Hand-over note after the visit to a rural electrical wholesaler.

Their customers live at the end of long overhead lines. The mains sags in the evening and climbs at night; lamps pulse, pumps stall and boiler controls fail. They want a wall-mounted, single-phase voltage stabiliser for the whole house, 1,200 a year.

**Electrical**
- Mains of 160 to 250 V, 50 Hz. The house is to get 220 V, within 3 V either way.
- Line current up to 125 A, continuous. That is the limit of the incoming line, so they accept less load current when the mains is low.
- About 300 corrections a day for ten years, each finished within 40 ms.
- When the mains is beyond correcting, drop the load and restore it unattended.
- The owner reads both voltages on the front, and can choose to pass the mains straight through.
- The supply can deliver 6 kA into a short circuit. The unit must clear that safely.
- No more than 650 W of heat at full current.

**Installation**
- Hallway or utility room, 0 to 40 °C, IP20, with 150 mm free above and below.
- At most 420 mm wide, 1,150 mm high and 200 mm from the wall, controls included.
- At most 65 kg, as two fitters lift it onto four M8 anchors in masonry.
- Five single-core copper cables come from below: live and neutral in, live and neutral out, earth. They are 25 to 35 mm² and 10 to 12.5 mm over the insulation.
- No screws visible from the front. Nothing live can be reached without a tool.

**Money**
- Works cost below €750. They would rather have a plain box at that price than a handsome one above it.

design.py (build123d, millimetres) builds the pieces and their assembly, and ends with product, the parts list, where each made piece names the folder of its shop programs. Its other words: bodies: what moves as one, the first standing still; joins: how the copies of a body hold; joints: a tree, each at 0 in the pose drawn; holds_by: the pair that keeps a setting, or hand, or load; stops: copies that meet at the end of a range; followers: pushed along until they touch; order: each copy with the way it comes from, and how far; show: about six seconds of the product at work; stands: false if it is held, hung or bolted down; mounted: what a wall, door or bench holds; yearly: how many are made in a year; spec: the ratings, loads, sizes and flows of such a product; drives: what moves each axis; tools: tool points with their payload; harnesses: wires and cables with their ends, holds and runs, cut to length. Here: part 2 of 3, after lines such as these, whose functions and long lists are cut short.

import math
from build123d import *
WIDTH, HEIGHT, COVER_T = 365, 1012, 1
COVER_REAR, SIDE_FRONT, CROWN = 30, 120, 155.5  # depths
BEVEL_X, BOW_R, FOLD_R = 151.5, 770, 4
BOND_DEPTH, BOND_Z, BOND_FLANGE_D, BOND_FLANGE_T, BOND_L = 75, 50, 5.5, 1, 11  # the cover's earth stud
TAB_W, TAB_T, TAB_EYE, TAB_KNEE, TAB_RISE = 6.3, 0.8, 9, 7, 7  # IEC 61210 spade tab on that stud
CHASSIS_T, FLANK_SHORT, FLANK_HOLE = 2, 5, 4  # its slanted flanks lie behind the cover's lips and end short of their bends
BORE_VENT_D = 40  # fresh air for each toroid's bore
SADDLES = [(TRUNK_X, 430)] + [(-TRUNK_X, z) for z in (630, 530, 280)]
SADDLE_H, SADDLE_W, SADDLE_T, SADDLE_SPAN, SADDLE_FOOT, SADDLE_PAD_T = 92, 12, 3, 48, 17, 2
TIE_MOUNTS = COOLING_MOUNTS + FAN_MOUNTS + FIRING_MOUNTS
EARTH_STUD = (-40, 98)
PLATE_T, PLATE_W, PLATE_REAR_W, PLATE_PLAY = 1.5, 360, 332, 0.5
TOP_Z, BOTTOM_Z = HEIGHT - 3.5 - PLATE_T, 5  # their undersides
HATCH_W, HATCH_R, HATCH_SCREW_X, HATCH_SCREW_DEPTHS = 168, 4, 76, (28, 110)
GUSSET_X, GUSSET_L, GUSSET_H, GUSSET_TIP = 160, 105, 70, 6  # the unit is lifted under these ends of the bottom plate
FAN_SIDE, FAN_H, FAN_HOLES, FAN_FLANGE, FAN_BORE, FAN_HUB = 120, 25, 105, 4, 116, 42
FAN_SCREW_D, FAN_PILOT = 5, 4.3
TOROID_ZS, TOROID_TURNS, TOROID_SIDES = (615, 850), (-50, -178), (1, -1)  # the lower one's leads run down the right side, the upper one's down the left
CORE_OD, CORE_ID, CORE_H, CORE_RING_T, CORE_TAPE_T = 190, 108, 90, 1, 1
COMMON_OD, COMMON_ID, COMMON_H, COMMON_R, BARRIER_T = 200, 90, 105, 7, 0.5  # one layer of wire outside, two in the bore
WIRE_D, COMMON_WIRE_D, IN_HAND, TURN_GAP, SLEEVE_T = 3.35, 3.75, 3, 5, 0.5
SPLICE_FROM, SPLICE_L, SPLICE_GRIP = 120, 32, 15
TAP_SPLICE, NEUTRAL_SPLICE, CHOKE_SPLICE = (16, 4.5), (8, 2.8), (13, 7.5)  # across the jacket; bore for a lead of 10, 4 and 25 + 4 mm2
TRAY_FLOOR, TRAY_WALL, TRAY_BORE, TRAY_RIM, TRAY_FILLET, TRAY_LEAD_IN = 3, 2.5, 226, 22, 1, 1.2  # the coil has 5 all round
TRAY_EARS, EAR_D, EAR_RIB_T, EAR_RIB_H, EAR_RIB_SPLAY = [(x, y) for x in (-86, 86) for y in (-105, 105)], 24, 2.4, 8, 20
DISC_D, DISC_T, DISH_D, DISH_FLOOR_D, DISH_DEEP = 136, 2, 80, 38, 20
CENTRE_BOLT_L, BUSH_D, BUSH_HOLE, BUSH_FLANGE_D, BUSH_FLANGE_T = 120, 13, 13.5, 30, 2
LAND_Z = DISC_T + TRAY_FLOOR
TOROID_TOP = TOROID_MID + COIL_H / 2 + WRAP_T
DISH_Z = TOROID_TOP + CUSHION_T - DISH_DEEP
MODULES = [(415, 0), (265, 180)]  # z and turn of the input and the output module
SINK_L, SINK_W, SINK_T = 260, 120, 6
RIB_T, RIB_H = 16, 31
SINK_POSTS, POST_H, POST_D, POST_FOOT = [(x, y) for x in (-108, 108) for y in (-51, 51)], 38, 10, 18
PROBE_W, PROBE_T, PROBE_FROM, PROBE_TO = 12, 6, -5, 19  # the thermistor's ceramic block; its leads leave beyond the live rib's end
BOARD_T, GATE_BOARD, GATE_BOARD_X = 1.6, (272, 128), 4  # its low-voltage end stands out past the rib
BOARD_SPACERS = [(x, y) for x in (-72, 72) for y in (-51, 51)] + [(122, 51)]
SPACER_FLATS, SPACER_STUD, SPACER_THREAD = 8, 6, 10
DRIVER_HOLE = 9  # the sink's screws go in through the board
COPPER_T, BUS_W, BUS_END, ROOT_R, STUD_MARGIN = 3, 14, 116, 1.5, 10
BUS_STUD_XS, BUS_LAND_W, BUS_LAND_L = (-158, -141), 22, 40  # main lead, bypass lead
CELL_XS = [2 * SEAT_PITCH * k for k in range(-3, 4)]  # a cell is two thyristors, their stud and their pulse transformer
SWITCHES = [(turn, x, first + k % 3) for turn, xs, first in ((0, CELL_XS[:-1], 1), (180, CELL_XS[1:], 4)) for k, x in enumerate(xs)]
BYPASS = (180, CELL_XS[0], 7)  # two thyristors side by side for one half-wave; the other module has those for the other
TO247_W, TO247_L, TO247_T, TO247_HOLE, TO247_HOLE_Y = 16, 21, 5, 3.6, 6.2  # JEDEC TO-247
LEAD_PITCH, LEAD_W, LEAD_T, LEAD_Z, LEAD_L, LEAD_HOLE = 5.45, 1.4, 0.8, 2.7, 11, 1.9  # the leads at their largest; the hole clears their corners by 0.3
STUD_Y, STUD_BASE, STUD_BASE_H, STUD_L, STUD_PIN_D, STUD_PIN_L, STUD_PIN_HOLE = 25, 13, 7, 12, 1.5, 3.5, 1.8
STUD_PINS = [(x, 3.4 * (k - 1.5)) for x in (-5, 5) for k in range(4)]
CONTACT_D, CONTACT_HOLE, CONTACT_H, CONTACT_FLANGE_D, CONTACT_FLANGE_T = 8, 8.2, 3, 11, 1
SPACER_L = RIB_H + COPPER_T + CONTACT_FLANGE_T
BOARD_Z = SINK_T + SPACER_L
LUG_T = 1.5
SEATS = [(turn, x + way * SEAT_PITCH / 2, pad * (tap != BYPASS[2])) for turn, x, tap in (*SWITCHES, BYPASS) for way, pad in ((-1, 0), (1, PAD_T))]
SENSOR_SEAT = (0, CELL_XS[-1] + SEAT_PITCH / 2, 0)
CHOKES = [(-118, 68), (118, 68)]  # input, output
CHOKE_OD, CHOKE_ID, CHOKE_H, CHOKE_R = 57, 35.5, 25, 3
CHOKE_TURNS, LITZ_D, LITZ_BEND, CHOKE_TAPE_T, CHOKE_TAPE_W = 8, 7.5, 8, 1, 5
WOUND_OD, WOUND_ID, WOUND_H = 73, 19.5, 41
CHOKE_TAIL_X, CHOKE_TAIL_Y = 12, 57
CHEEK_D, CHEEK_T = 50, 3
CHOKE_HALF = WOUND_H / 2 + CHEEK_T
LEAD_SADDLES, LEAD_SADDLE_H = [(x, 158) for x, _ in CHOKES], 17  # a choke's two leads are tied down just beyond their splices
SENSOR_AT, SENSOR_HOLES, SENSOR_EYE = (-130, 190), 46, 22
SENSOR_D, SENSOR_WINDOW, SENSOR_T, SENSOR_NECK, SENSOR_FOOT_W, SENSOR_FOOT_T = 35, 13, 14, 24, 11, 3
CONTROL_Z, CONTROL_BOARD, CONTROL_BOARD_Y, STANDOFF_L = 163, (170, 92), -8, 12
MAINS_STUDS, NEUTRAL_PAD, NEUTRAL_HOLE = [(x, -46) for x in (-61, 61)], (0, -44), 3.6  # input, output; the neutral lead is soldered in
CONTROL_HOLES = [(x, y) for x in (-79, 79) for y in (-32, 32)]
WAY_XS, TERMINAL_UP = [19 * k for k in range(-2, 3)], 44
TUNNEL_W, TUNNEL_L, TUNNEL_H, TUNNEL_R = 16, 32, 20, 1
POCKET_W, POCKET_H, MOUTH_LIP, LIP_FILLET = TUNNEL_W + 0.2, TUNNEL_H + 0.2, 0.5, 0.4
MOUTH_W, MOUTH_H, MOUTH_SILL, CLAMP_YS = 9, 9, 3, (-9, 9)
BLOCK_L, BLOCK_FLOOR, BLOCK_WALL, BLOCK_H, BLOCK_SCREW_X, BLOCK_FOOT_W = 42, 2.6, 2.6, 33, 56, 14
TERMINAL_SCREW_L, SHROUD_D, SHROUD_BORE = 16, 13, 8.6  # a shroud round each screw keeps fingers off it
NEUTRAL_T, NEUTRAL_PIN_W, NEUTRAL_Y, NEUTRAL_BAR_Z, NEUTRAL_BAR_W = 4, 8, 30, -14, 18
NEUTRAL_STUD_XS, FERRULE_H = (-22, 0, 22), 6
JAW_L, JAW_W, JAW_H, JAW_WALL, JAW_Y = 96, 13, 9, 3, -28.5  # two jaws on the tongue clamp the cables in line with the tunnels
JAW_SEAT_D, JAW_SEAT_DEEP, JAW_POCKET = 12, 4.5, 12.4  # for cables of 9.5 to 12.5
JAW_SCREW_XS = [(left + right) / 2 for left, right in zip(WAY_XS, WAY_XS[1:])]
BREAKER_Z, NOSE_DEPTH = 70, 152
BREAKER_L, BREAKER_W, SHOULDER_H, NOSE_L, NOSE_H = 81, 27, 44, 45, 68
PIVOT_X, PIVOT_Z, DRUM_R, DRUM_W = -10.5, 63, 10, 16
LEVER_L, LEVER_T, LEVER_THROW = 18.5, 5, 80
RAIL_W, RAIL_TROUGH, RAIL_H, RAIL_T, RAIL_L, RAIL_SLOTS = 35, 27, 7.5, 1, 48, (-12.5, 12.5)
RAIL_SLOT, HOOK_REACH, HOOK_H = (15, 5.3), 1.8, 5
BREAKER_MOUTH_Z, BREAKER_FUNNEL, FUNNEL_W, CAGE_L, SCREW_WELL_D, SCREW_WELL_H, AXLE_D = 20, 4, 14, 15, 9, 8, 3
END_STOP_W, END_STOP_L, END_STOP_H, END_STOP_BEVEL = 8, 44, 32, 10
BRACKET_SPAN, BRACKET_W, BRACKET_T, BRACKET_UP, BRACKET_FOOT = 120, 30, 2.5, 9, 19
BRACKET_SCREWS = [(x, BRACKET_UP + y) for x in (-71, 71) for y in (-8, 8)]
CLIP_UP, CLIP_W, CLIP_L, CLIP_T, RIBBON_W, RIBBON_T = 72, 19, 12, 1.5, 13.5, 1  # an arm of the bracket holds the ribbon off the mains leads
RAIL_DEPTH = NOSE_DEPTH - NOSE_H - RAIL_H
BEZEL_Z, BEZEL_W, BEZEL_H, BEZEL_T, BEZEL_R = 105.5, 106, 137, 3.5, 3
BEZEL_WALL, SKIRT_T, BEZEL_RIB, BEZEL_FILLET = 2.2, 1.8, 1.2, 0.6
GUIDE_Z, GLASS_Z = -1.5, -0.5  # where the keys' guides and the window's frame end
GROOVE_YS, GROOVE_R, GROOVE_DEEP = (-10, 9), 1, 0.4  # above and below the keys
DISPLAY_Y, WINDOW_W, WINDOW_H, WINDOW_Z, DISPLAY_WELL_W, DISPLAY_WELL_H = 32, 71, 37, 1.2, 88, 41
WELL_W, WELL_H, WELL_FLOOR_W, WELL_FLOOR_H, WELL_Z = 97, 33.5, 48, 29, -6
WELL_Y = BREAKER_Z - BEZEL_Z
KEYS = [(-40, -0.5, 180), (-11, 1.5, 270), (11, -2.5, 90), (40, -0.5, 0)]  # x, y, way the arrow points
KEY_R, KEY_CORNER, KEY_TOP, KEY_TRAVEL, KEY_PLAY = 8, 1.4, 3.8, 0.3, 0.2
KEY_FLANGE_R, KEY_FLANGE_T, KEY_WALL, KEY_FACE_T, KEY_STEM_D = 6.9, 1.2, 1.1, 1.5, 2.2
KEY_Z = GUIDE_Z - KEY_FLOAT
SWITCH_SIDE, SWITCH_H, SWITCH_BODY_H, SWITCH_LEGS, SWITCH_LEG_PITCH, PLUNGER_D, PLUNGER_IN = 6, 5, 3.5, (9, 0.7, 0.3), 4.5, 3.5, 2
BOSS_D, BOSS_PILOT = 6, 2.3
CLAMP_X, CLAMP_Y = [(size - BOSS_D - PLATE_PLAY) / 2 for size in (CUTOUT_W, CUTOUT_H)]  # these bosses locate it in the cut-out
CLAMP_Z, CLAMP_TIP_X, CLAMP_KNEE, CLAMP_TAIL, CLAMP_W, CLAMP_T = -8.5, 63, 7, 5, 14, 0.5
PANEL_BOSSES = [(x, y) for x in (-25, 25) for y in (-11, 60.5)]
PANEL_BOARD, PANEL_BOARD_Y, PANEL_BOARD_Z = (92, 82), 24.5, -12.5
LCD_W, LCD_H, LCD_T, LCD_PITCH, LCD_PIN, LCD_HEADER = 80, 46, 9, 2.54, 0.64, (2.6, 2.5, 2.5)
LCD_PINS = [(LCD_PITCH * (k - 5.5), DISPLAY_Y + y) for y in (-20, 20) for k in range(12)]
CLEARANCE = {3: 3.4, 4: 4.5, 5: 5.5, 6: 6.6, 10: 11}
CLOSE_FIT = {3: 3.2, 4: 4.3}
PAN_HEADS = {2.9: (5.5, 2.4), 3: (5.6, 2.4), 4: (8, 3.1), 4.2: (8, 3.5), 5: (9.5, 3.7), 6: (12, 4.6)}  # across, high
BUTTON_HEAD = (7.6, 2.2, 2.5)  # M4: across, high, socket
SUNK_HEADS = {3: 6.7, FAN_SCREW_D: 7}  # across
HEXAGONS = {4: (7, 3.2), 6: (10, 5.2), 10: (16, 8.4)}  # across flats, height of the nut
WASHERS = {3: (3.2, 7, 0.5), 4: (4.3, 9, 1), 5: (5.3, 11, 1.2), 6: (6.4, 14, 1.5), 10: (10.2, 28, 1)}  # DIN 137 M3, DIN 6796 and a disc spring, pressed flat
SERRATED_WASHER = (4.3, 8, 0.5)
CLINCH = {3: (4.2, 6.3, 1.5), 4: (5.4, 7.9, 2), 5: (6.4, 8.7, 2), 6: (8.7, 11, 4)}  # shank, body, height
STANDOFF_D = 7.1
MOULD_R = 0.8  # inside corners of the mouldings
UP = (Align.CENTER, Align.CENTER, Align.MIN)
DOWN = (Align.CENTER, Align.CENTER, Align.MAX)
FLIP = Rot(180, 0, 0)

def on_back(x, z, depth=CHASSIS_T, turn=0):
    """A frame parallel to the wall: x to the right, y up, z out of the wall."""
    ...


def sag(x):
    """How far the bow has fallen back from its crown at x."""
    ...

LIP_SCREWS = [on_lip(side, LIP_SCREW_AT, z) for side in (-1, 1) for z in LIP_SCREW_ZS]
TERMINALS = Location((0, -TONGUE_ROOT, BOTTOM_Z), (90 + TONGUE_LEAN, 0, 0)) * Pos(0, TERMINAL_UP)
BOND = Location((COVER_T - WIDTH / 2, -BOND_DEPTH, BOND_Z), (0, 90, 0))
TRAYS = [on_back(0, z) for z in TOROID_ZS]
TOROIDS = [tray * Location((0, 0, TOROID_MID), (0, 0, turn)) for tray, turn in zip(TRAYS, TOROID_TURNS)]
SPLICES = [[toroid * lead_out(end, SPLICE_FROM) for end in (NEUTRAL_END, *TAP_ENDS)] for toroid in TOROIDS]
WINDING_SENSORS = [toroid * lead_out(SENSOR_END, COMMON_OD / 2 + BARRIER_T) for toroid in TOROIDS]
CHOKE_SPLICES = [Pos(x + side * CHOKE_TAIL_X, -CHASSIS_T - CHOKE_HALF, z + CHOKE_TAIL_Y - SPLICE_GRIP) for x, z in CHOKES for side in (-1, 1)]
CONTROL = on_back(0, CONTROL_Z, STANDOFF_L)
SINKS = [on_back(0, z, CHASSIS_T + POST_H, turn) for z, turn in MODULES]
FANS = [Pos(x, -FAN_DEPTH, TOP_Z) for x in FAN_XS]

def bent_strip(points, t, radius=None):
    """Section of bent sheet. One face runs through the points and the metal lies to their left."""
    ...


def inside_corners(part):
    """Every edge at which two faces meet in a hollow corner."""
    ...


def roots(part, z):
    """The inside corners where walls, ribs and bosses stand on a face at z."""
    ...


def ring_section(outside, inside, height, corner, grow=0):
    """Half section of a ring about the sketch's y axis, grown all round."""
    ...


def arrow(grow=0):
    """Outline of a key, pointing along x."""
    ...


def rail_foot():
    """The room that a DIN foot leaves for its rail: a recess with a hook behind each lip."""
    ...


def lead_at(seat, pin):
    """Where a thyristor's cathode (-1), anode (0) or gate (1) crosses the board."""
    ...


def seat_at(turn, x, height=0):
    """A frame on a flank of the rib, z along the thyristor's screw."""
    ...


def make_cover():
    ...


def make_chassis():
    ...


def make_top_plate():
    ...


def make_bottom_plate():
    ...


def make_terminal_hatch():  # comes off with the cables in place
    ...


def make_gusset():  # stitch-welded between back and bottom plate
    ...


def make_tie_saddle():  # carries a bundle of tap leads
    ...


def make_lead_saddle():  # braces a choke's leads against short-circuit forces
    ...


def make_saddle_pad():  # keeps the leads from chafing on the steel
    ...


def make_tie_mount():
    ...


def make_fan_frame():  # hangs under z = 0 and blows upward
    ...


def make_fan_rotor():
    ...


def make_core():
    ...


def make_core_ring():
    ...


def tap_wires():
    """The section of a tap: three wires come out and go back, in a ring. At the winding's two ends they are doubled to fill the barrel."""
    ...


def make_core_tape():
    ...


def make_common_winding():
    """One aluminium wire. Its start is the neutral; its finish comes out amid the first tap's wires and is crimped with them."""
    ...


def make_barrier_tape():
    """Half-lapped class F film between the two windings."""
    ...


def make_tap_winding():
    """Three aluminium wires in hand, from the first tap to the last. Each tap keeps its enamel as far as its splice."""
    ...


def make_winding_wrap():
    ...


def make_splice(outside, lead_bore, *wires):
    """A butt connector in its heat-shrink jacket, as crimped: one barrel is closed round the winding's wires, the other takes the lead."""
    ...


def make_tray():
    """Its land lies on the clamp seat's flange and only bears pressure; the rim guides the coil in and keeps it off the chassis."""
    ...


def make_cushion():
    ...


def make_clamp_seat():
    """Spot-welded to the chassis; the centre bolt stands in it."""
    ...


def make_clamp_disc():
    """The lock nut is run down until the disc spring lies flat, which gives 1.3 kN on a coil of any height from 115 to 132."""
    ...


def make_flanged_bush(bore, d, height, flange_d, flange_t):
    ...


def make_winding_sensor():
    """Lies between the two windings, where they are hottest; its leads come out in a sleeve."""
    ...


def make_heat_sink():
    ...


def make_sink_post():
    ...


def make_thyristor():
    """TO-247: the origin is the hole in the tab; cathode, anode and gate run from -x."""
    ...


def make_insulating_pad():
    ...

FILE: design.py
def make_bus_bar():
    """Lies on the rib's crest under the board's contact bushes, and carries the studs beyond the board's end."""
    start = BUS_STUD_XS[0] - STUD_MARGIN
    with BuildPart() as bar:
        with BuildSketch() as outline:
            with Locations((start, 0)):
                Rectangle(BUS_END - start, BUS_W, align=(Align.MIN, Align.CENTER))
                Rectangle(BUS_LAND_L, BUS_LAND_W, align=(Align.MIN, Align.CENTER))
            fillet(outline.vertices(), ROOT_R)
            for d, xs in ((CLEARANCE[4], CELL_XS), (6, BUS_STUD_XS)):
                with Locations(*[(x, 0) for x in xs]):
                    Circle(d / 2, mode=Mode.SUBTRACT)
        extrude(amount=COPPER_T)
    return bar.part


def make_board_stud():
    """An M6 stud terminal; eight pins, soldered through the board, take its current and the nut's torque. z = 0 is the face that the lug lies on."""
    with BuildPart() as stud:
        Box(STUD_BASE, STUD_BASE, STUD_BASE_H, align=DOWN)
        add(make_stud(6, STUD_L))
        with Locations(*[(x, y, -STUD_BASE_H) for x, y in STUD_PINS]):
            Cylinder(STUD_PIN_D / 2, STUD_PIN_L, align=DOWN)
    return stud.part


def make_gate_board():
    with BuildPart() as board:
        with BuildSketch():
            with Locations((GATE_BOARD_X, 0)):
                RectangleRounded(*GATE_BOARD, 2)
            for d, spots in (
                (CLOSE_FIT[4], BOARD_SPACERS), (DRIVER_HOLE, SINK_POSTS), (CONTACT_HOLE, [(x, 0) for x in CELL_XS]),
                (LEAD_HOLE, [lead_at(seat, pin) for seat in SEATS for pin in (-1, 0, 1)]),
                (STUD_PIN_HOLE, [Rot(0, 0, turn) * Pos(x, STUD_Y) * Pos(pin) for turn, x, _ in (*SWITCHES, BYPASS) for pin in STUD_PINS]),
            ):
                with Locations(*spots):
                    Circle(d / 2, mode=Mode.SUBTRACT)
        extrude(amount=BOARD_T)
    return board.part


def make_board_spacer():
    with BuildPart() as spacer:
        with BuildSketch():
            RegularPolygon(SPACER_FLATS / 2, 6, major_radius=False)
        extrude(amount=SPACER_L)
        Cylinder(4 / 2, SPACER_STUD, align=DOWN)
        with Locations((0, 0, SPACER_L)):
            Hole(4 / 2, SPACER_THREAD)
    return spacer.part


def make_sink_sensor():
    with BuildPart() as sensor:
        with BuildSketch():
            with Locations((PROBE_FROM, 0)):
                RectangleRounded(PROBE_TO - PROBE_FROM, PROBE_W, 1, align=(Align.MIN, Align.CENTER))
            Circle(CLOSE_FIT[3] / 2, mode=Mode.SUBTRACT)
        extrude(amount=PROBE_T)
    return sensor.part


# ---------------------------------------------------------------- Chokes and control


def make_choke_core():
    with BuildPart() as core:
        with BuildSketch(Plane.XZ):
            add(ring_section(CHOKE_OD, CHOKE_ID, CHOKE_H, CHOKE_R))
        revolve(axis=Axis.Z)
    return core.part


def make_choke_winding():
    """Glass-braided copper litz of 25 mm2, turn by turn round the ring. Both tails leave toward +y; their ends are stripped and tinned in a solder pot."""
    ring = (CHOKE_OD, CHOKE_ID, CHOKE_H, CHOKE_R)
    outer, inner, rise = (WOUND_OD - LITZ_D) / 2, (WOUND_ID + LITZ_D) / 2, (WOUND_H - LITZ_D) / 2
    first = math.degrees(math.asin(CHOKE_TAIL_X / outer))
    passes = [(outer, rise), (inner, -rise)] * CHOKE_TURNS + [(outer, rise)]  # down the outside, up through the eye
    corners = [Vector(0, radius, z).rotate(Axis.Z, first + k * (180 - first) / CHOKE_TURNS)
               for k, (radius, start) in enumerate(passes) for z in (start, -start)]
    corners[0].Z = corners[-1].Z = 0
    with BuildPart() as winding:
        with BuildSketch(Plane.XZ):
            add(ring_section(*ring, CHOKE_TAPE_T))
            add(ring_section(*ring), mode=Mode.SUBTRACT)
        revolve(axis=Axis.Z)
        Cylinder(WOUND_OD / 2, CHOKE_H - 2 * CHOKE_TAPE_W, mode=Mode.SUBTRACT)
        with BuildLine() as path:
            FilletPolyline((-CHOKE_TAIL_X, CHOKE_TAIL_Y), *corners, (CHOKE_TAIL_X, CHOKE_TAIL_Y), radius=LITZ_BEND)
        with BuildSketch(Plane.XZ.offset(-CHOKE_TAIL_Y)), Locations((-CHOKE_TAIL_X, 0)):
            Circle(LITZ_D / 2)
        sweep(path=path.line)
    return winding.part


def make_choke_cheek():
    """An insulating flange whose sleeve lines half of the choke's eye; the sleeves of a pair meet and take the screw's load."""
    eye, height = WOUND_ID / 2, WOUND_H / 2
    taper = height * math.tan(math.radians(0.7))
    with BuildPart() as cheek:
        with BuildSketch():
            Circle(CHEEK_D / 2)
        extrude(amount=CHEEK_T, taper=1)
        with Locations((0, 0, CHEEK_T)):
            Cone(eye, eye - taper, height, align=UP)
            Cone(eye - CHEEK_T, eye - CHEEK_T + taper, height, align=UP, mode=Mode.SUBTRACT)
        fillet(roots(cheek.part, CHEEK_T), MOULD_R)
        Hole(CLEARANCE[5] / 2)
    return cheek.part


def make_current_transformer():
    with BuildPart() as sensor:
        with BuildSketch():
            SlotCenterToCenter(SENSOR_HOLES, SENSOR_FOOT_W)
            with GridLocations(SENSOR_HOLES, 0, 2, 1):
                Circle(CLEARANCE[4] / 2, mode=Mode.SUBTRACT)
        extrude(amount=SENSOR_FOOT_T)
        with BuildSketch(Plane.XZ):
            Rectangle(SENSOR_NECK, SENSOR_EYE, align=(Align.CENTER, Align.MIN))
            with Locations((0, SENSOR_EYE)):
                Circle(SENSOR_D / 2)
                Circle(SENSOR_WINDOW / 2, mode=Mode.SUBTRACT)
        extrude(amount=SENSOR_T / 2, both=True)
    return sensor.part


def make_control_board():
    with BuildPart() as board:
        with BuildSketch():
            with Locations((0, CONTROL_BOARD_Y)):
                RectangleRounded(*CONTROL_BOARD, 2)
            with Locations(*CONTROL_HOLES):
                Circle(CLOSE_FIT[4] / 2, mode=Mode.SUBTRACT)
            with Locations(*MAINS_STUDS), Locations(*STUD_PINS):
                Circle(STUD_PIN_HOLE / 2, mode=Mode.SUBTRACT)
            with Locations(NEUTRAL_PAD):
                Circle(NEUTRAL_HOLE / 2, mode=Mode.SUBTRACT)
        extrude(amount=BOARD_T)
    return board.part


# ---------------------------------------------------------------- Terminals and breaker


def terminal_pockets(side, lip=0, length=BLOCK_L):
    """The openings of the terminal body, from the tunnels' outer ends toward +y (1) or -y (-1)."""
    with BuildPart() as pockets:
        with BuildSketch(Plane((0, -TUNNEL_L / 2 - LIP_FILLET, BLOCK_FLOOR + POCKET_H / 2), (1, 0, 0), (0, side, 0))), Locations(*[(x, 0) for x in WAY_XS]):
            RectangleRounded(POCKET_W - 2 * lip, POCKET_H - 2 * lip, MOULD_R)
        extrude(amount=length, taper=-0.6)
    return pockets.part


def make_terminal_body():
    roof = BLOCK_FLOOR + POCKET_H + BLOCK_WALL
    screws = [(x, y) for x in WAY_XS for y in CLAMP_YS]
    with BuildPart() as body:
        with BuildSketch():
            RectangleRounded(2 * WAY_XS[-1] + POCKET_W + 2 * BLOCK_FLOOR, BLOCK_L, 1.5)
        extrude(amount=roof, taper=1)
        with BuildSketch():
            RectangleRounded(2 * BLOCK_SCREW_X + BLOCK_FOOT_W, BLOCK_FOOT_W, 4)
        extrude(amount=BLOCK_FLOOR, taper=1)
        with BuildSketch(Plane.XY.offset(roof)), Locations(*screws):
            Circle(SHROUD_D / 2)
        extrude(amount=BLOCK_H - roof, taper=1)
        fillet(inside_corners(body.part), MOULD_R)
        # The tunnels slide in from the inner side, against the lips of the cable's mouth
        add([terminal_pockets(1), terminal_pockets(-1, MOUTH_LIP)], mode=Mode.SUBTRACT)
        fillet(inside_corners(body.part), LIP_FILLET)
        with BuildSketch(Plane(Pos(0, 0, BLOCK_H) * FLIP)), Locations(*screws):
            Circle(SHROUD_BORE / 2)
        extrude(amount=BLOCK_H / 2, taper=1, mode=Mode.SUBTRACT)
        with GridLocations(2 * BLOCK_SCREW_X, 0, 2, 1):
            Hole(CLEARANCE[4] / 2)
    return body.part


def make_terminal_tunnel():
    with BuildPart() as tunnel:
        with BuildSketch(Plane.XZ):
            RectangleRounded(TUNNEL_W, TUNNEL_H, TUNNEL_R, align=(Align.CENTER, Align.MIN))
            with Locations((0, MOUTH_SILL + MOUTH_H / 2)):
                Rectangle(MOUTH_W, MOUTH_H, mode=Mode.SUBTRACT)
        extrude(amount=TUNNEL_L / 2, both=True)
        with Locations(*[(0, y, TUNNEL_H) for y in CLAMP_YS]):  # M8
            Hole(8 / 2, TUNNEL_H / 2)
    return tunnel.part


def make_cable_jaw():  # a pocket under each seat leaves two ridges that bite the insulation
    with BuildPart() as jaw:
        with BuildSketch():
            RectangleRounded(JAW_L, JAW_W, 2)
        extrude(amount=JAW_H, taper=1)
        with BuildSketch(Plane(Pos(0, 0, JAW_H) * FLIP)), Locations(*[(x, 0) for x in WAY_XS]):
            RectangleRounded(JAW_POCKET, JAW_W - 2 * JAW_WALL, 2 * MOULD_R)
        extrude(amount=JAW_H - JAW_WALL, taper=1, mode=Mode.SUBTRACT)
        fillet(roots(jaw.part, JAW_WALL), MOULD_R)
        with Locations(*[(x, 0, JAW_H - JAW_SEAT_DEEP + JAW_SEAT_D / 2) for x in WAY_XS]):
            Cylinder(JAW_SEAT_D / 2, JAW_W, rotation=(90, 0, 0), mode=Mode.SUBTRACT)
        with Locations(*[(x, 0) for x in JAW_SCREW_XS]):
            Cone(CLEARANCE[4] / 2, CLOSE_FIT[4] / 2, JAW_H, align=UP, mode=Mode.SUBTRACT)
    return jaw.part


def make_neutral_link():  # a fork from one neutral terminal to the other
    sill = BLOCK_FLOOR + MOUTH_SILL
    half = NEUTRAL_STUD_XS[-1] + STUD_MARGIN
    with BuildPart() as link:
        with BuildSketch(Plane.YZ):
            add(bent_strip([(1, sill), (NEUTRAL_Y, sill), (NEUTRAL_Y, NEUTRAL_BAR_Z - NEUTRAL_BAR_W / 2)], NEUTRAL_T))
        extrude(amount=half, both=True)
        with BuildSketch(Plane.XZ):
            with Locations((0, NEUTRAL_BAR_Z)):
                RectangleRounded(2 * half, NEUTRAL_BAR_W, 2)
                with Locations((WAY_XS[1], 0), (WAY_XS[3], 0)):
                    Rectangle(NEUTRAL_PIN_W, NEUTRAL_Y, align=(Align.CENTER, Align.MIN))
                with Locations(*[(x, 0) for x in NEUTRAL_STUD_XS]):
                    Circle(6 / 2, mode=Mode.SUBTRACT)
        extrude(amount=-2 * NEUTRAL_Y, mode=Mode.INTERSECT)
    return link.part


def make_breaker_bracket():
    height, inner = RAIL_DEPTH - CHASSIS_T, BRACKET_SPAN / 2 - BRACKET_T
    left = [(-BRACKET_SPAN / 2 - BRACKET_FOOT, 0), (-inner, 0), (-inner, height - BRACKET_T)]
    with BuildPart() as bracket:
        with BuildSketch(Plane.XZ.offset(-BRACKET_UP)):
            add(bent_strip(left + [(-x, z) for x, z in left[::-1]], BRACKET_T))
        extrude(amount=BRACKET_W / 2, both=True)
        with BuildSketch(Plane.XY.offset(height)), Locations((0, -RAIL_L / 2)):
            RectangleRounded(RAIL_W, RAIL_L / 2 + CLIP_UP + CLIP_L / 2 + CLIP_T, 3, align=(Align.CENTER, Align.MIN))
        extrude(amount=-BRACKET_T)
        with Locations(*BRACKET_SCREWS):
            Hole(CLEARANCE[4] / 2)
        with Locations(*[(0, y) for y in RAIL_SLOTS]):
            Hole(CLINCH[4][0] / 2)
    return bracket.part


def make_ribbon_clip():
    with BuildPart() as clip:
        Box(CLIP_W, CLIP_L, CLIP_T, align=UP)
        Box(RIBBON_W + 2 * CLIP_T, CLIP_L / 2, RIBBON_T + 2 * CLIP_T, align=UP)
        with Locations((0, 0, CLIP_T)):
            Box(RIBBON_W, CLIP_L, RIBBON_T, align=UP, mode=Mode.SUBTRACT)
    return clip.part


def make_din_rail():  # IEC 60715, 35 x 7.5
    left = [(-RAIL_W / 2, -RAIL_T), (-RAIL_TROUGH / 2, -RAIL_T), (-RAIL_TROUGH / 2, -RAIL_H)]
    with BuildPart() as rail:
        with BuildSketch(Plane.XZ):
            add(bent_strip(left + [(-x, z) for x, z in left[::-1]], RAIL_T, 0.8))
        extrude(amount=RAIL_L / 2, both=True)
        with BuildSketch(), Locations(*[(0, y) for y in RAIL_SLOTS]):
            SlotOverall(*RAIL_SLOT, rotation=90)
        extrude(amount=-RAIL_H, mode=Mode.SUBTRACT)
    return rail.part


def make_end_stop():
    with BuildPart() as stop:
        with BuildSketch(Plane.XZ) as side:
            with Locations((0, -HOOK_H)):
                Rectangle(END_STOP_L, END_STOP_H, align=(Align.CENTER, Align.MIN))
            chamfer(side.vertices().group_by(Axis.Y)[-1], END_STOP_BEVEL)
            add(rail_foot(), mode=Mode.SUBTRACT)
        extrude(amount=END_STOP_W / 2, both=True)
    return stop.part


def sector(radius, half_angle):
    """A wedge that hangs down from the origin."""
    reach = radius * math.tan(math.radians(half_angle))
    with BuildSketch() as wedge:
        Polygon((0, 0), (-reach, -radius), (reach, -radius), align=None)
        Circle(radius - 0.1, mode=Mode.INTERSECT)
    return wedge.sketch


def make_breaker():
    with BuildPart() as breaker:
        with BuildSketch(Plane.XZ):
            with Locations((0, -HOOK_H)):
                Rectangle(BREAKER_L, SHOULDER_H + HOOK_H, align=(Align.CENTER, Align.MIN))
            RectangleRounded(NOSE_L, NOSE_H, 0.5, align=(Align.CENTER, Align.MIN))
            with Locations((PIVOT_X, PIVOT_Z)):
                Circle(DRUM_R)
            add(rail_foot(), mode=Mode.SUBTRACT)
        extrude(amount=BREAKER_W / 2, both=True)
        # Room for the lever's drum, its tail and its axle
        with BuildSketch(Plane.XZ), Locations((PIVOT_X, PIVOT_Z)):
            Circle(DRUM_R + 0.3)
            add(sector(DRUM_R + 3.5, LEVER_THROW / 2 + 10))
        extrude(amount=DRUM_W / 2 + 0.1, both=True, mode=Mode.SUBTRACT)
        with Locations((PIVOT_X, 0, PIVOT_Z)):
            Cylinder(AXLE_D / 2, BREAKER_W - AXLE_D, rotation=(90, 0, 0), mode=Mode.SUBTRACT)
        # Terminal mouths and the wells of their screws
        with Locations((0, 0, BREAKER_MOUTH_Z)), GridLocations(BREAKER_L, 0, 2, 1):
            Box(2 * BREAKER_FUNNEL, FUNNEL_W, FUNNEL_W, mode=Mode.SUBTRACT)
            Box(2 * (BREAKER_FUNNEL + CAGE_L), MOUTH_W, FERRULE_H, mode=Mode.SUBTRACT)
        with Locations((0, 0, SHOULDER_H)), GridLocations((BREAKER_L + NOSE_L) / 2, 0, 2, 1):
            Hole(SCREW_WELL_D / 2, SCREW_WELL_H)
    return breaker.part


def make_breaker_lever():
    with BuildPart() as lever:
        with BuildSketch(Plane.XZ):
            Circle(DRUM_R)
            add(sector(DRUM_R + 3, 10))
            Rectangle(LEVER_T, LEVER_L - 2, align=(Align.CENTER, Align.MIN))
        extrude(amount=DRUM_W / 2, both=True)
        with BuildSketch(Plane.XZ), Locations((0, LEVER_L)):
            RectangleRounded(LEVER_T, LEVER_L - DRUM_R - 1, 1.2, align=(Align.CENTER, Align.MAX))
        extrude(amount=BREAKER_W / 2 - 0.5, both=True)
        Cylinder(AXLE_D / 2 - 0.05, BREAKER_W - AXLE_D - 1, rotation=(90, 0, 0))
    return lever.part


# ---------------------------------------------------------------- Control panel


def bow(z):
    """All that lies behind a face which follows the cover's bow and has its crown at z of the panel."""
    with BuildPart() as behind:
        with BuildSketch(Plane.XZ):
            with Locations((0, -BOW_R)):
                Circle(BOW_R + z)
            Rectangle(WIDTH, CROWN, mode=Mode.INTERSECT)
        extrude(amount=BEZEL_H, both=True)
    return behind.part


def bezel_wells(wall=0):
    """The wells of breaker and display, grown by a wall: ramps fall from both sides of the face to a flat floor."""
    top = BEZEL_T + 0.5
    with BuildPart() as wells:
        for y, (floor_w, floor_h), (mouth_w, mouth_h), floor, back in (
            (WELL_Y, (WELL_FLOOR_W, WELL_FLOOR_H), (WELL_W, WELL_H), WELL_Z, WELL_Z - BEZEL_WALL),
            (DISPLAY_Y, (WINDOW_W + 1, WINDOW_H + 1), (DISPLAY_WELL_W, DISPLAY_WELL_H), WINDOW_Z, GLASS_Z),
        ):
            spread = (mouth_w - floor_w) / (BEZEL_T - sag(mouth_w / 2) - floor)
            low = floor + (back - floor) * wall / BEZEL_WALL
            for z, height in ((low, floor_h), (top, mouth_h)):
                with BuildSketch(Plane.XY.offset(z)), Locations((0, y)):
                    Rectangle(floor_w + spread * (z - low), height + 1.7 * wall)
            loft(ruled=True)
        if not wall:
            fillet(wells.edges().filter_by_position(Axis.Z, WELL_Z, BEZEL_T), BEZEL_FILLET)
    return wells.part


def make_bezel():
    back = BEZEL_T - BEZEL_WALL
    keys = [Location((x, y), turn) for x, y, turn in KEYS]
    with BuildPart() as hollow:
        with BuildSketch(Plane.XY.offset(-BEZEL_WALL)):
            RectangleRounded(BEZEL_W - 2 * SKIRT_T, BEZEL_H - 2 * SKIRT_T, BEZEL_R - SKIRT_T)
        extrude(amount=2 * BEZEL_T, taper=1.5)
        add(bow(back), mode=Mode.INTERSECT)
    with BuildPart() as behind:  # what stands on its back
        add(bezel_wells(BEZEL_WALL))
        with BuildSketch(Plane.XY.offset(GUIDE_Z)), Locations(*keys):
            add(arrow(KEY_PLAY + BEZEL_RIB))
        extrude(amount=BEZEL_T - GUIDE_Z, taper=-1)
        for spots, end in ((CLAMP_BOSSES, CLAMP_Z), (PANEL_BOSSES, PANEL_BOARD_Z)):
            with Locations(*[(x, y, end) for x, y in spots]):
                Cone(BOSS_D / 2, BOSS_D / 2 + 0.2, BEZEL_T - end, align=UP)
        add(bow(back + BEZEL_WALL / 2), mode=Mode.INTERSECT)
    with BuildPart() as bezel:
        with BuildSketch(Plane.XY.offset(-2)):
            RectangleRounded(BEZEL_W, BEZEL_H, BEZEL_R)
        extrude(amount=2 * BEZEL_T, taper=1.5)
        add(bow(BEZEL_T), mode=Mode.INTERSECT)
        fillet(bezel.faces().sort_by(Axis.Z)[-1].edges(), 1)
        add([bow(0), hollow.part], mode=Mode.SUBTRACT)
        add(behind.part)
        fillet(inside_corners(bezel.part), BEZEL_FILLET)
        add(bezel_wells(), mode=Mode.SUBTRACT)
        with BuildSketch(Plane.YZ), Locations(*[(y, GROOVE_DEEP - GROOVE_R - BEZEL_T - 2 * BOW_R) for y in GROOVE_YS]):
            Circle(GROOVE_R)
        revolve(axis=Axis((0, 0, -BOW_R), (0, 1, 0)), mode=Mode.SUBTRACT)
        with BuildSketch():
            with Locations((0, WELL_Y)):
                RectangleRounded(NOSE_L + 1, BREAKER_W + 1, BEZEL_FILLET)
            with Locations((0, DISPLAY_Y)):
                RectangleRounded(WINDOW_W, WINDOW_H, BEZEL_FILLET)
        extrude(amount=-2 * WELL_Z, both=True, mode=Mode.SUBTRACT)
        with BuildSketch(Plane.XY.offset(GUIDE_Z)), Locations(*keys):
            add(arrow(KEY_PLAY))
        extrude(amount=KEY_TOP - GUIDE_Z, taper=1, mode=Mode.SUBTRACT)
        for spots, end in ((CLAMP_BOSSES, CLAMP_Z), (PANEL_BOSSES, PANEL_BOARD_Z)):  # pilots, cored down to the wall
            for x, y in spots:
                with Locations((x, y, end)):
                    Cone(BOSS_PILOT / 2 + 0.05, BOSS_PILOT / 2 - 0.1, back - sag(x) - end, align=UP, mode=Mode.SUBTRACT)
    return bezel.part


def make_key():
    """z = 0 is the face of the flange, which stops against its guide on the bezel's back."""
    ceiling = KEY_TOP - KEY_Z - KEY_FACE_T
    with BuildPart() as key:
        extrude(arrow(), KEY_TOP - KEY_Z, taper=1)
        fillet(key.edges().group_by(Axis.Z)[-1], 0.4)
        Cylinder(KEY_FLANGE_R, KEY_FLANGE_T, align=DOWN)
        # Hollow behind, with a stem down to the switch
        with BuildSketch(Plane.XY.offset(-KEY_FLANGE_T)):
            add(arrow(-KEY_WALL))
        extrude(amount=KEY_FLANGE_T + ceiling, taper=1, mode=Mode.SUBTRACT)
        with Locations((0, 0, ceiling)):
            Cone(KEY_STEM_D / 2, KEY_STEM_D / 2 + 0.1, ceiling + KEY_Z - PANEL_BOARD_Z - SWITCH_H, align=DOWN)
        fillet(roots(key.part, ceiling), 0.3)
    return key.part


def make_bezel_clamp():  # a leaf spring that presses the cover against the bezel's rim with about 10 N
    tip = (CLAMP_TIP_X - CLAMP_X, -CLAMP_Z - COVER_T - sag(CLAMP_TIP_X))
    with BuildPart() as clamp:
        with BuildSketch(Plane.XZ):
            add(bent_strip([tip, (CLAMP_KNEE, 0), (-CLAMP_TAIL, 0)], CLAMP_T, 4 * CLAMP_T))
        extrude(amount=CLAMP_W / 2, both=True)
        Hole(CLOSE_FIT[3] / 2)
    return clamp.part


def make_display_board():  # in the panel's x and y
    with BuildPart() as board:
        with BuildSketch():
            with Locations((0, PANEL_BOARD_Y)):
                RectangleRounded(*PANEL_BOARD, 2)
            for d, spots in ((CLOSE_FIT[3], PANEL_BOSSES), (1, LCD_PINS)):
                with Locations(*spots):
                    Circle(d / 2, mode=Mode.SUBTRACT)
        extrude(amount=BOARD_T)
    return board.part


def make_display():
    """Stands on the board on two pin headers, its glass 0.5 clear of the bezel."""
    with BuildPart() as display:
        with Locations((0, DISPLAY_Y, LCD_HEADER[2])):
            Box(LCD_W, LCD_H, LCD_T, align=UP)
        with Locations(*LCD_PINS):
            Box(*LCD_HEADER, align=UP)
            Box(LCD_PIN, LCD_PIN, 2 * BOARD_T, align=DOWN)
    return display.part


def make_key_switch():
    with BuildPart() as switch:
        Box(SWITCH_SIDE, SWITCH_SIDE, SWITCH_BODY_H, align=UP)
        with GridLocations(0, SWITCH_LEG_PITCH, 1, 2):
            Box(*SWITCH_LEGS, align=UP)
        with Locations((0, 0, SWITCH_BODY_H)):
            Hole(PLUNGER_D / 2 + 0.05, PLUNGER_IN + KEY_TRAVEL)
    return switch.part


def make_key_switch_plunger():
    with BuildPart() as plunger:
        with Locations((0, 0, SWITCH_H)):
            Cylinder(PLUNGER_D / 2, SWITCH_H - SWITCH_BODY_H + PLUNGER_IN, align=DOWN)
    return plunger.part


# ---------------------------------------------------------------- Standard fasteners


def cross_recess(d):
    with BuildSketch() as cross:
        Rectangle(d, d / 4)
        Rectangle(d / 4, d)
    return cross.sketch


def make_pan_screw(d, length):
    across, high = PAN_HEADS[d]
    with BuildPart() as screw:
        Cylinder(across / 2, high, align=UP)
        fillet(screw.edges().group_by(Axis.Z)[-1], high / 2)
        Cylinder(d / 2, length, align=DOWN)
        extrude(Pos(0, 0, high) * cross_recess(d), -high / 2, mode=Mode.SUBTRACT)
    return screw.part


def make_sunk_screw(d, length, recess):
    with BuildPart() as screw:
        Cone(d / 2, SUNK_HEADS[d] / 2, (SUNK_HEADS[d] - d) / 2, align=DOWN)
        Cylinder(d / 2, length, align=DOWN)
        extrude(recess, -d / 2, mode=Mode.SUBTRACT)
    return screw.part


def make_hatch_screw():
    across, high, socket = BUTTON_HEAD
    with BuildPart() as screw:
        Cylinder(across / 2, high, align=UP)
        fillet(screw.edges().group_by(Axis.Z)[-1], high - 0.3)
        Cylinder(4 / 2, 8, align=DOWN)
        with BuildSketch(Plane.XY.offset(high)):
            RegularPolygon(socket / 2, 6, major_radius=False)
        extrude(amount=-socket / 2, mode=Mode.SUBTRACT)
    return screw.part


def make_centre_bolt():
    with BuildPart() as bolt:
        with BuildSketch():
            RegularPolygon(HEXAGONS[10][0] / 2, 6, major_radius=False)
        extrude(amount=6.4)
        Cylinder(10 / 2, CENTRE_BOLT_L, align=DOWN)
    return bolt.part


def make_terminal_screw():
    with BuildPart() as screw:
        Cylinder(8 / 2, TERMINAL_SCREW_L, align=DOWN)
        chamfer(screw.edges().group_by(Axis.Z)[0], 0.6)
        with BuildSketch():
            RegularPolygon(4 / 2, 6, major_radius=False)
        extrude(amount=-4.5, mode=Mode.SUBTRACT)
    return screw.part


def make_nut(d):
    flats, height = HEXAGONS[d]
    with BuildPart() as nut:
        with BuildSketch():
            RegularPolygon(flats / 2, 6, major_radius=False)
        extrude(amount=height)
        Hole(d / 2)
    return nut.part


def make_ring(bore, outside, height):
    """A washer, a sleeve or a round stand-off."""
    with BuildPart() as ring:
        Cylinder(outside / 2, height, align=UP)
        Hole(bore / 2)
    return ring.part


def make_clinch_nut(d):
    shank, across, height = CLINCH[d]
    with BuildPart() as nut:
        Cylinder(across / 2, height, align=UP)
        Cylinder(shank / 2, 0.9, align=DOWN)
        Hole(d / 2)
    return nut.part


def make_stud(d, length):
    with BuildPart() as stud:
        Cylinder(d / 2, length, align=UP)
        chamfer(stud.edges().group_by(Axis.Z)[-1], d / 10)
    return stud.part


def make_bond_stud():
    with BuildPart() as stud:
        Cylinder(BOND_FLANGE_D / 2, BOND_FLANGE_T, align=UP)
        Cylinder(4 / 2, BOND_L, align=UP)
    return stud.part


def make_bond_tab():
    with BuildPart() as tab:
        with BuildSketch(Plane.XZ):
            add(bent_strip([(-TAB_KNEE - TAB_RISE, TAB_RISE), (-TAB_KNEE, 0), (0, 0)], TAB_T))
        extrude(amount=TAB_W / 2, both=True)
        Cylinder(TAB_EYE / 2, TAB_T, align=UP)
        Hole(CLOSE_FIT[4] / 2)
    return tab.part


# ---------------------------------------------------------------- Where the fasteners stand

TRAY_SCREWS = [(x, z + y) for z in TOROID_ZS for x, y in TRAY_EARS]
POST_SCREWS = [(x, z + y) for z, _ in MODULES for x, y in SINK_POSTS]
FOOT_SCREWS = [(x, BREAKER_Z + y) for x, y in BRACKET_SCREWS]
SENSOR_SCREWS = [(SENSOR_AT[0] + side * SENSOR_HOLES / 2, SENSOR_AT[1]) for side in (-1, 1)]
CONTROL_SCREWS = [(x, CONTROL_Z + y) for x, y in CONTROL_HOLES]
HATCH_SCREWS = [(side * HATCH_SCREW_X, -depth) for depth in HATCH_SCREW_DEPTHS for side in (-1, 1)]
BLOCK_SCREWS = [TERMINALS * Pos(side * BLOCK_SCREW_X, 0) for side in (-1, 1)]
JAW_SCREWS = [TERMINALS * Pos(x, JAW_Y) for x in JAW_SCREW_XS]
SADDLE_PADS = [on_back(x, z, CHASSIS_T + SADDLE_H) for x, z in SADDLES] + [on_back(x, z, CHASSIS_T + LEAD_SADDLE_H, 90) for x, z in LEAD_SADDLES]
CLAMP_BOSSES = [(x, y) for x in (-CLAMP_X, CLAMP_X) for y in (-CLAMP_Y, CLAMP_Y)]
CONTACTS = [sink * Pos(x, 0, BOARD_Z - CONTACT_FLANGE_T) for sink in SINKS for x in CELL_XS]  # each screw bears on its bush, not on the laminate
CHASSIS_HOLES = [
    (CLEARANCE[4], POST_SCREWS), (CLINCH[4][0], FOOT_SCREWS + SENSOR_SCREWS), (CLINCH[5][0], CHOKES),
    (CLINCH[6][0], TRAY_SCREWS), (STANDOFF_D, CONTROL_SCREWS), (6, [EARTH_STUD]), (BORE_VENT_D, [(0, z) for z in TOROID_ZS]),
]

# The faces that lugs lie on, z along their studs
TAP_LUGS, BYPASS_LUGS = [[sink * Rot(0, 0, turn) * Pos(x, STUD_Y, BOARD_Z + BOARD_T + STUD_BASE_H) for sink in SINKS for turn, x, _ in cells]
                         for cells in (SWITCHES, [BYPASS])]
BUS_LUGS = [sink * Pos(x, 0, BOARD_Z - CONTACT_FLANGE_T) for sink in SINKS for x in BUS_STUD_XS]
MAINS_LUGS = [CONTROL * Pos(x, y, BOARD_T + STUD_BASE_H) for x, y in MAINS_STUDS]
NEUTRAL_LUGS = [TERMINALS * Location((x, NEUTRAL_Y + NEUTRAL_T, NEUTRAL_BAR_Z), (-90, 0, 0)) for x in NEUTRAL_STUD_XS]
LUGS = TAP_LUGS + BYPASS_LUGS + BUS_LUGS + MAINS_LUGS + NEUTRAL_LUGS
BOND_LUG = BOND * Pos(0, 0, BOND_FLANGE_T)
EARTH_LUGS = [on_back(*EARTH_STUD, CHASSIS_T + k * (LUG_T + WASHERS[6][2] + HEXAGONS[6][1])) for k in range(2)]  # each under its own nut

if __name__ == "__main__":
    gusset, saddle, lead_saddle, saddle_pad, tie_mount = make_gusset(), make_tie_saddle(), make_lead_saddle(), make_saddle_pad(), make_tie_mount()
    fan_frame, fan_rotor = make_fan_frame(), make_fan_rotor()
    fan_screw, cover_screw = make_sunk_screw(FAN_SCREW_D, 12, cross_recess(4)), make_sunk_screw(3, 6, RegularPolygon(2 / 2, 6, major_radius=False))
    core, core_ring, core_tape = make_core(), make_core_ring(), make_core_tape()
    common_winding, barrier, tap_winding, wrap = make_common_winding(), make_barrier_tape(), make_tap_winding(), make_winding_wrap()
    neutral_sleeve = make_ring(COMMON_WIRE_D + 0.05, COMMON_WIRE_D + 2 * SLEEVE_T, SPLICE_FROM - COMMON_OD / 2)
    neutral_splice, tap_splice = make_splice(*NEUTRAL_SPLICE, Circle(COMMON_WIRE_D / 2)), make_splice(*TAP_SPLICE, Circle(COMMON_WIRE_D / 2), tap_wires())
    tray, cushion, disc, winding_sensor = make_tray(), make_cushion(), make_clamp_disc(), make_winding_sensor()
    clamp_seat, centre_bolt = make_clamp_seat(), make_centre_bolt()
    centre_bush = make_flanged_bush(WASHERS[10][0], BUSH_D, BUSH_FLANGE_T + 2 * DISC_T, BUSH_FLANGE_D, BUSH_FLANGE_T)
    heat_sink, post, thyristor, pad, sink_sensor = make_heat_sink(), make_sink_post(), make_thyristor(), make_insulating_pad(), make_sink_sensor()
    bus_bar, gate_board, board_stud, spacer = make_bus_bar(), make_gate_board(), make_board_stud(), make_board_spacer()
    contact_bush = make_flanged_bush(CLEARANCE[4], CONTACT_D, CONTACT_H, CONTACT_FLANGE_D, CONTACT_FLANGE_T)
    choke_core, choke_winding, cheek, choke_splice = make_choke_core(), make_choke_winding(), make_choke_cheek(), make_splice(*CHOKE_SPLICE, Circle(LITZ_D / 2))
    tunnel, terminal_screw, jaw, end_stop = make_terminal_tunnel(), make_terminal_screw(), make_cable_jaw(), make_end_stop()
    key, key_switch, plunger, bezel_clamp = make_key(), make_key_switch(), make_key_switch_plunger(), make_bezel_clamp()
    screw = {size: make_pan_screw(*size) for size in ((2.9, 8), (3, 12), (4, 8), (4, 16), (4, 30), (4.2, 16), (5, 55), (6, 12))}
    washer = {d: make_ring(*sizes) for d, sizes in WASHERS.items()}
    nut = {d: make_nut(d) for d in HEXAGONS}
    clinch = {d: make_clinch_nut(d) for d in CLINCH}
    serrated, hatch_screw = make_ring(*SERRATED_WASHER), make_hatch_screw()
    standoff, lug_stud = make_ring(4, STANDOFF_D, STANDOFF_L), make_stud(6, 15)

    hatch_seats = [Pos(x, y, BOTTOM_Z - PLATE_T) * FLIP for x, y in HATCH_SCREWS]
    clamp_seats = [place * Pos(0, 0, DISH_DEEP + DISC_T) for place in TRAYS]
    bushes = [place * Pos(0, 0, DISH_Z + DISC_T + BUSH_FLANGE_T) for place in TRAYS]
    chokes = [on_back(x, z, CHASSIS_T + CHOKE_HALF) for x, z in CHOKES]
    sill = BLOCK_FLOOR + MOUTH_SILL

    assembly = Compound(children=[
        Location() * make_chassis(),  # Chassis-1
        Location() * make_cover(),  # Cover-1
        Pos(0, 0, TOP_Z) * make_top_plate(),  # Top plate-1
        Pos(0, 0, BOTTOM_Z) * make_bottom_plate(),  # Bottom plate-1
        *[Plane((side * GUSSET_X + PLATE_T / 2, -CHASSIS_T, BOTTOM_Z + PLATE_T), (0, -1, 0), (-1, 0, 0)).location * gusset for side in (-1, 1)],  # Gusset
        Pos(0, 0, BOTTOM_Z - PLATE_T) * make_terminal_hatch(),  # Terminal hatch-1
        *[Pos(x, y, BOTTOM_Z + PLATE_T) * clinch[4] for x, y in HATCH_SCREWS],  # Hatch nut
        *[place * serrated for place in hatch_seats],  # Hatch washer
        *[place * Pos(0, 0, SERRATED_WASHER[2]) * hatch_screw for place in hatch_seats],  # Hatch screw
        *[place * Pos(0, 0, -COVER_T) * FLIP * clinch[3] for place in LIP_SCREWS],  # Cover nut
        *[place * Pos(0, 0, CHASSIS_T) * cover_screw for place in LIP_SCREWS],  # Cover screw
        *[on_back(x, z) * saddle for x, z in SADDLES],  # Tie saddle
        *[on_back(x, z, turn=90) * lead_saddle for x, z in LEAD_SADDLES],  # Lead saddle
        *[place * saddle_pad for place in SADDLE_PADS],  # Saddle pad
        *[on_back(x, z, turn=turn) * tie_mount for x, z, turn in TIE_MOUNTS],  # Tie mount
        # Earthing
        on_back(*EARTH_STUD, 0) * make_stud(6, 25),  # Earth stud-1
        *[place * Pos(0, 0, LUG_T) * washer[6] for place in EARTH_LUGS],  # Earth washer
        *[place * Pos(0, 0, LUG_T + WASHERS[6][2]) * nut[6] for place in EARTH_LUGS],  # Earth nut
        BOND * make_bond_stud(),  # Bond stud-1
        BOND_LUG * make_bond_tab(),  # Bond tab-1
        BOND_LUG * Pos(0, 0, TAB_T) * washer[4],  # Bond washer-1
        BOND_LUG * Pos(0, 0, TAB_T + WASHERS[4][2]) * nut[4],  # Bond nut-1
        # Fans
        *[place * fan_frame for place in FANS],  # Fan frame
        *[place * fan_rotor for place in FANS],  # Fan rotor
        *[place * hole * Pos(0, 0, PLATE_T) * fan_screw for place in FANS for hole in GridLocations(FAN_HOLES, FAN_HOLES, 2, 2)],  # Fan screw
        # Autotransformers
        *[place * FLIP * clamp_seat for place in clamp_seats],  # Clamp seat
        *[place * tray for place in TRAYS],  # Tray
        *[place * core for place in TOROIDS],  # Core
        *[place * Pos(0, 0, z) * core_ring for place in TOROIDS for z in (-CORE_H / 2 - CORE_RING_T, CORE_H / 2)],  # Core ring
        *[place * core_tape for place in TOROIDS],  # Core tape
        *[place * common_winding for place in TOROIDS],  # Common winding
        *[place * barrier for place in TOROIDS],  # Barrier tape
        *[place * tap_winding for place in TOROIDS],  # Tap winding
        *[place * wrap for place in TOROIDS],  # Winding wrap
        *[places[0] * FLIP * neutral_sleeve for places in SPLICES],  # Neutral sleeve
        *[places[0] * neutral_splice for places in SPLICES],  # Neutral splice
        *[place * tap_splice for places in SPLICES for place in places[1:]],  # Tap splice
        *[place * winding_sensor for place in WINDING_SENSORS],  # Winding sensor
        *[place * Pos(0, 0, z) * cushion for place in TRAYS for z in (LAND_Z, TOROID_TOP)],  # Cushion
        *[place * Pos(0, 0, DISH_Z) * disc for place in TRAYS],  # Clamp disc
        *[place * Pos(0, 0, -DISC_T) * FLIP * centre_bolt for place in clamp_seats],  # Centre bolt
        *[place * nut[10] for place in clamp_seats],  # Seat nut
        *[place * FLIP * centre_bush for place in bushes],  # Centre bush
        *[place * washer[10] for place in bushes],  # Centre washer
        *[place * Pos(0, 0, WASHERS[10][2]) * nut[10] for place in bushes],  # Centre nut
        *[on_back(x, z, 0) * FLIP * clinch[6] for x, z in TRAY_SCREWS],  # Tray nut
        *[on_back(x, z, CHASSIS_T + TRAY_FLOOR) * washer[6] for x, z in TRAY_SCREWS],  # Tray washer
        *[on_back(x, z, CHASSIS_T + TRAY_FLOOR + WASHERS[6][2]) * screw[6, 12] for x, z in TRAY_SCREWS],  # Tray screw
        # Switch modules
        *[on_back(x, z) * post for x, z in POST_SCREWS],  # Sink post
        *[on_back(x, z, 0) * FLIP * screw[4.2, 16] for x, z in POST_SCREWS],  # Post screw
        *[place * heat_sink for place in SINKS],  # Heat sink
        *[on_back(x, z, CHASSIS_T + POST_H + SINK_T) * screw[4.2, 16] for x, z in POST_SCREWS],  # Sink screw
        *[place * seat_at(turn, x) * pad for place in SINKS for turn, x, under in SEATS if under],  # Insulating pad
        *[place * seat_at(*seat) * thyristor for place in SINKS for seat in SEATS],  # Thyristor
        *[place * seat_at(*seat) * Pos(0, 0, TO247_T) * washer[3] for place in SINKS for seat in SEATS],  # Thyristor washer
        *[place * seat_at(*seat) * Pos(0, 0, TO247_T + WASHERS[3][2]) * screw[3, 12] for place in SINKS for seat in SEATS],  # Thyristor screw
        *[place * seat_at(*SENSOR_SEAT) * sink_sensor for place in SINKS],  # Sink sensor
        *[place * seat_at(*SENSOR_SEAT) * Pos(0, 0, PROBE_T) * screw[3, 12] for place in SINKS],  # Sink sensor screw
        *[place * Pos(0, 0, SINK_T + RIB_H) * bus_bar for place in SINKS],  # Bus bar
        *[place * Pos(x, y, SINK_T) * spacer for place in SINKS for x, y in BOARD_SPACERS],  # Board spacer
        *[place * Pos(0, 0, BOARD_Z) * gate_board for place in SINKS],  # Gate board
        *[place * contact_bush for place in CONTACTS],  # Contact bush
        *[place * Pos(0, 0, CONTACT_H) * washer[4] for place in CONTACTS],  # Bus washer
        *[place * Pos(0, 0, CONTACT_H + WASHERS[4][2]) * screw[4, 16] for place in CONTACTS],  # Bus screw
        *[place * Pos(x, y, BOARD_Z + BOARD_T) * screw[4, 8] for place in SINKS for x, y in BOARD_SPACERS],  # Gate board screw
        *[place * board_stud for place in TAP_LUGS],  # Tap stud
        *[place * board_stud for place in BYPASS_LUGS],  # Bypass stud
        *[place * Pos(0, 0, -COPPER_T) * lug_stud for place in BUS_LUGS],  # Bus stud
        *[place * Pos(0, 0, -NEUTRAL_T) * lug_stud for place in NEUTRAL_LUGS],  # Neutral stud
        *[place * Pos(0, 0, LUG_T) * washer[6] for place in LUGS],  # Lug washer
        *[place * Pos(0, 0, LUG_T + WASHERS[6][2]) * nut[6] for place in LUGS],  # Lug nut
        # Chokes and control
        *[place * choke_core for place in chokes],  # Choke core
        *[place * choke_winding for place in chokes],  # Choke winding
        *[place * choke_splice for place in CHOKE_SPLICES],  # Choke splice
        *[place * side * Pos(0, 0, -CHOKE_HALF) * cheek for place in chokes for side in (Location(), FLIP)],  # Choke cheek
        *[place * Pos(0, 0, CHOKE_HALF) * washer[5] for place in chokes],  # Choke washer
        *[place * Pos(0, 0, CHOKE_HALF + WASHERS[5][2]) * screw[5, 55] for place in chokes],  # Choke screw
        *[on_back(x, z, 0) * FLIP * clinch[5] for x, z in CHOKES],  # Choke nut
        on_back(*SENSOR_AT) * make_current_transformer(),  # Current transformer-1
        *[on_back(x, z, 0) * FLIP * clinch[4] for x, z in SENSOR_SCREWS],  # Sensor nut
        *[on_back(x, z, CHASSIS_T + SENSOR_FOOT_T) * screw[4, 8] for x, z in SENSOR_SCREWS],  # Sensor screw
        *[on_back(x, z, 0) * standoff for x, z in CONTROL_SCREWS],  # Standoff
        CONTROL * make_control_board(),  # Control board-1
        *[place * board_stud for place in MAINS_LUGS],  # Mains stud
        *[on_back(x, z, STANDOFF_L + BOARD_T) * screw[4, 8] for x, z in CONTROL_SCREWS],  # Control board screw
        # Terminals and breaker
        TERMINALS * make_terminal_body(),  # Terminal body-1
        *[TERMINALS * Pos(x, 0, BLOCK_FLOOR) * tunnel for x in WAY_XS],  # Terminal tunnel
        *[TERMINALS * Pos(x, y, sill + TERMINAL_SCREW_L + (MOUTH_H - 1 if y < 0 else NEUTRAL_T if x in WAY_XS[1::2] else FERRULE_H)) * terminal_screw for x in WAY_XS for y in CLAMP_YS],  # Terminal screw
        TERMINALS * make_neutral_link(),  # Neutral link-1
        *[place * Pos(0, 0, -PLATE_T) * FLIP * clinch[4] for place in BLOCK_SCREWS],  # Block nut
        *[place * Pos(0, 0, BLOCK_FLOOR) * screw[4, 8] for place in BLOCK_SCREWS],  # Block screw
        *[TERMINALS * Pos(0, JAW_Y, JAW_H) * side * Pos(0, 0, -JAW_H) * jaw for side in (Location(), FLIP)],  # Cable jaw
        *[place * Pos(0, 0, -PLATE_T) * FLIP * clinch[4] for place in JAW_SCREWS],  # Jaw nut
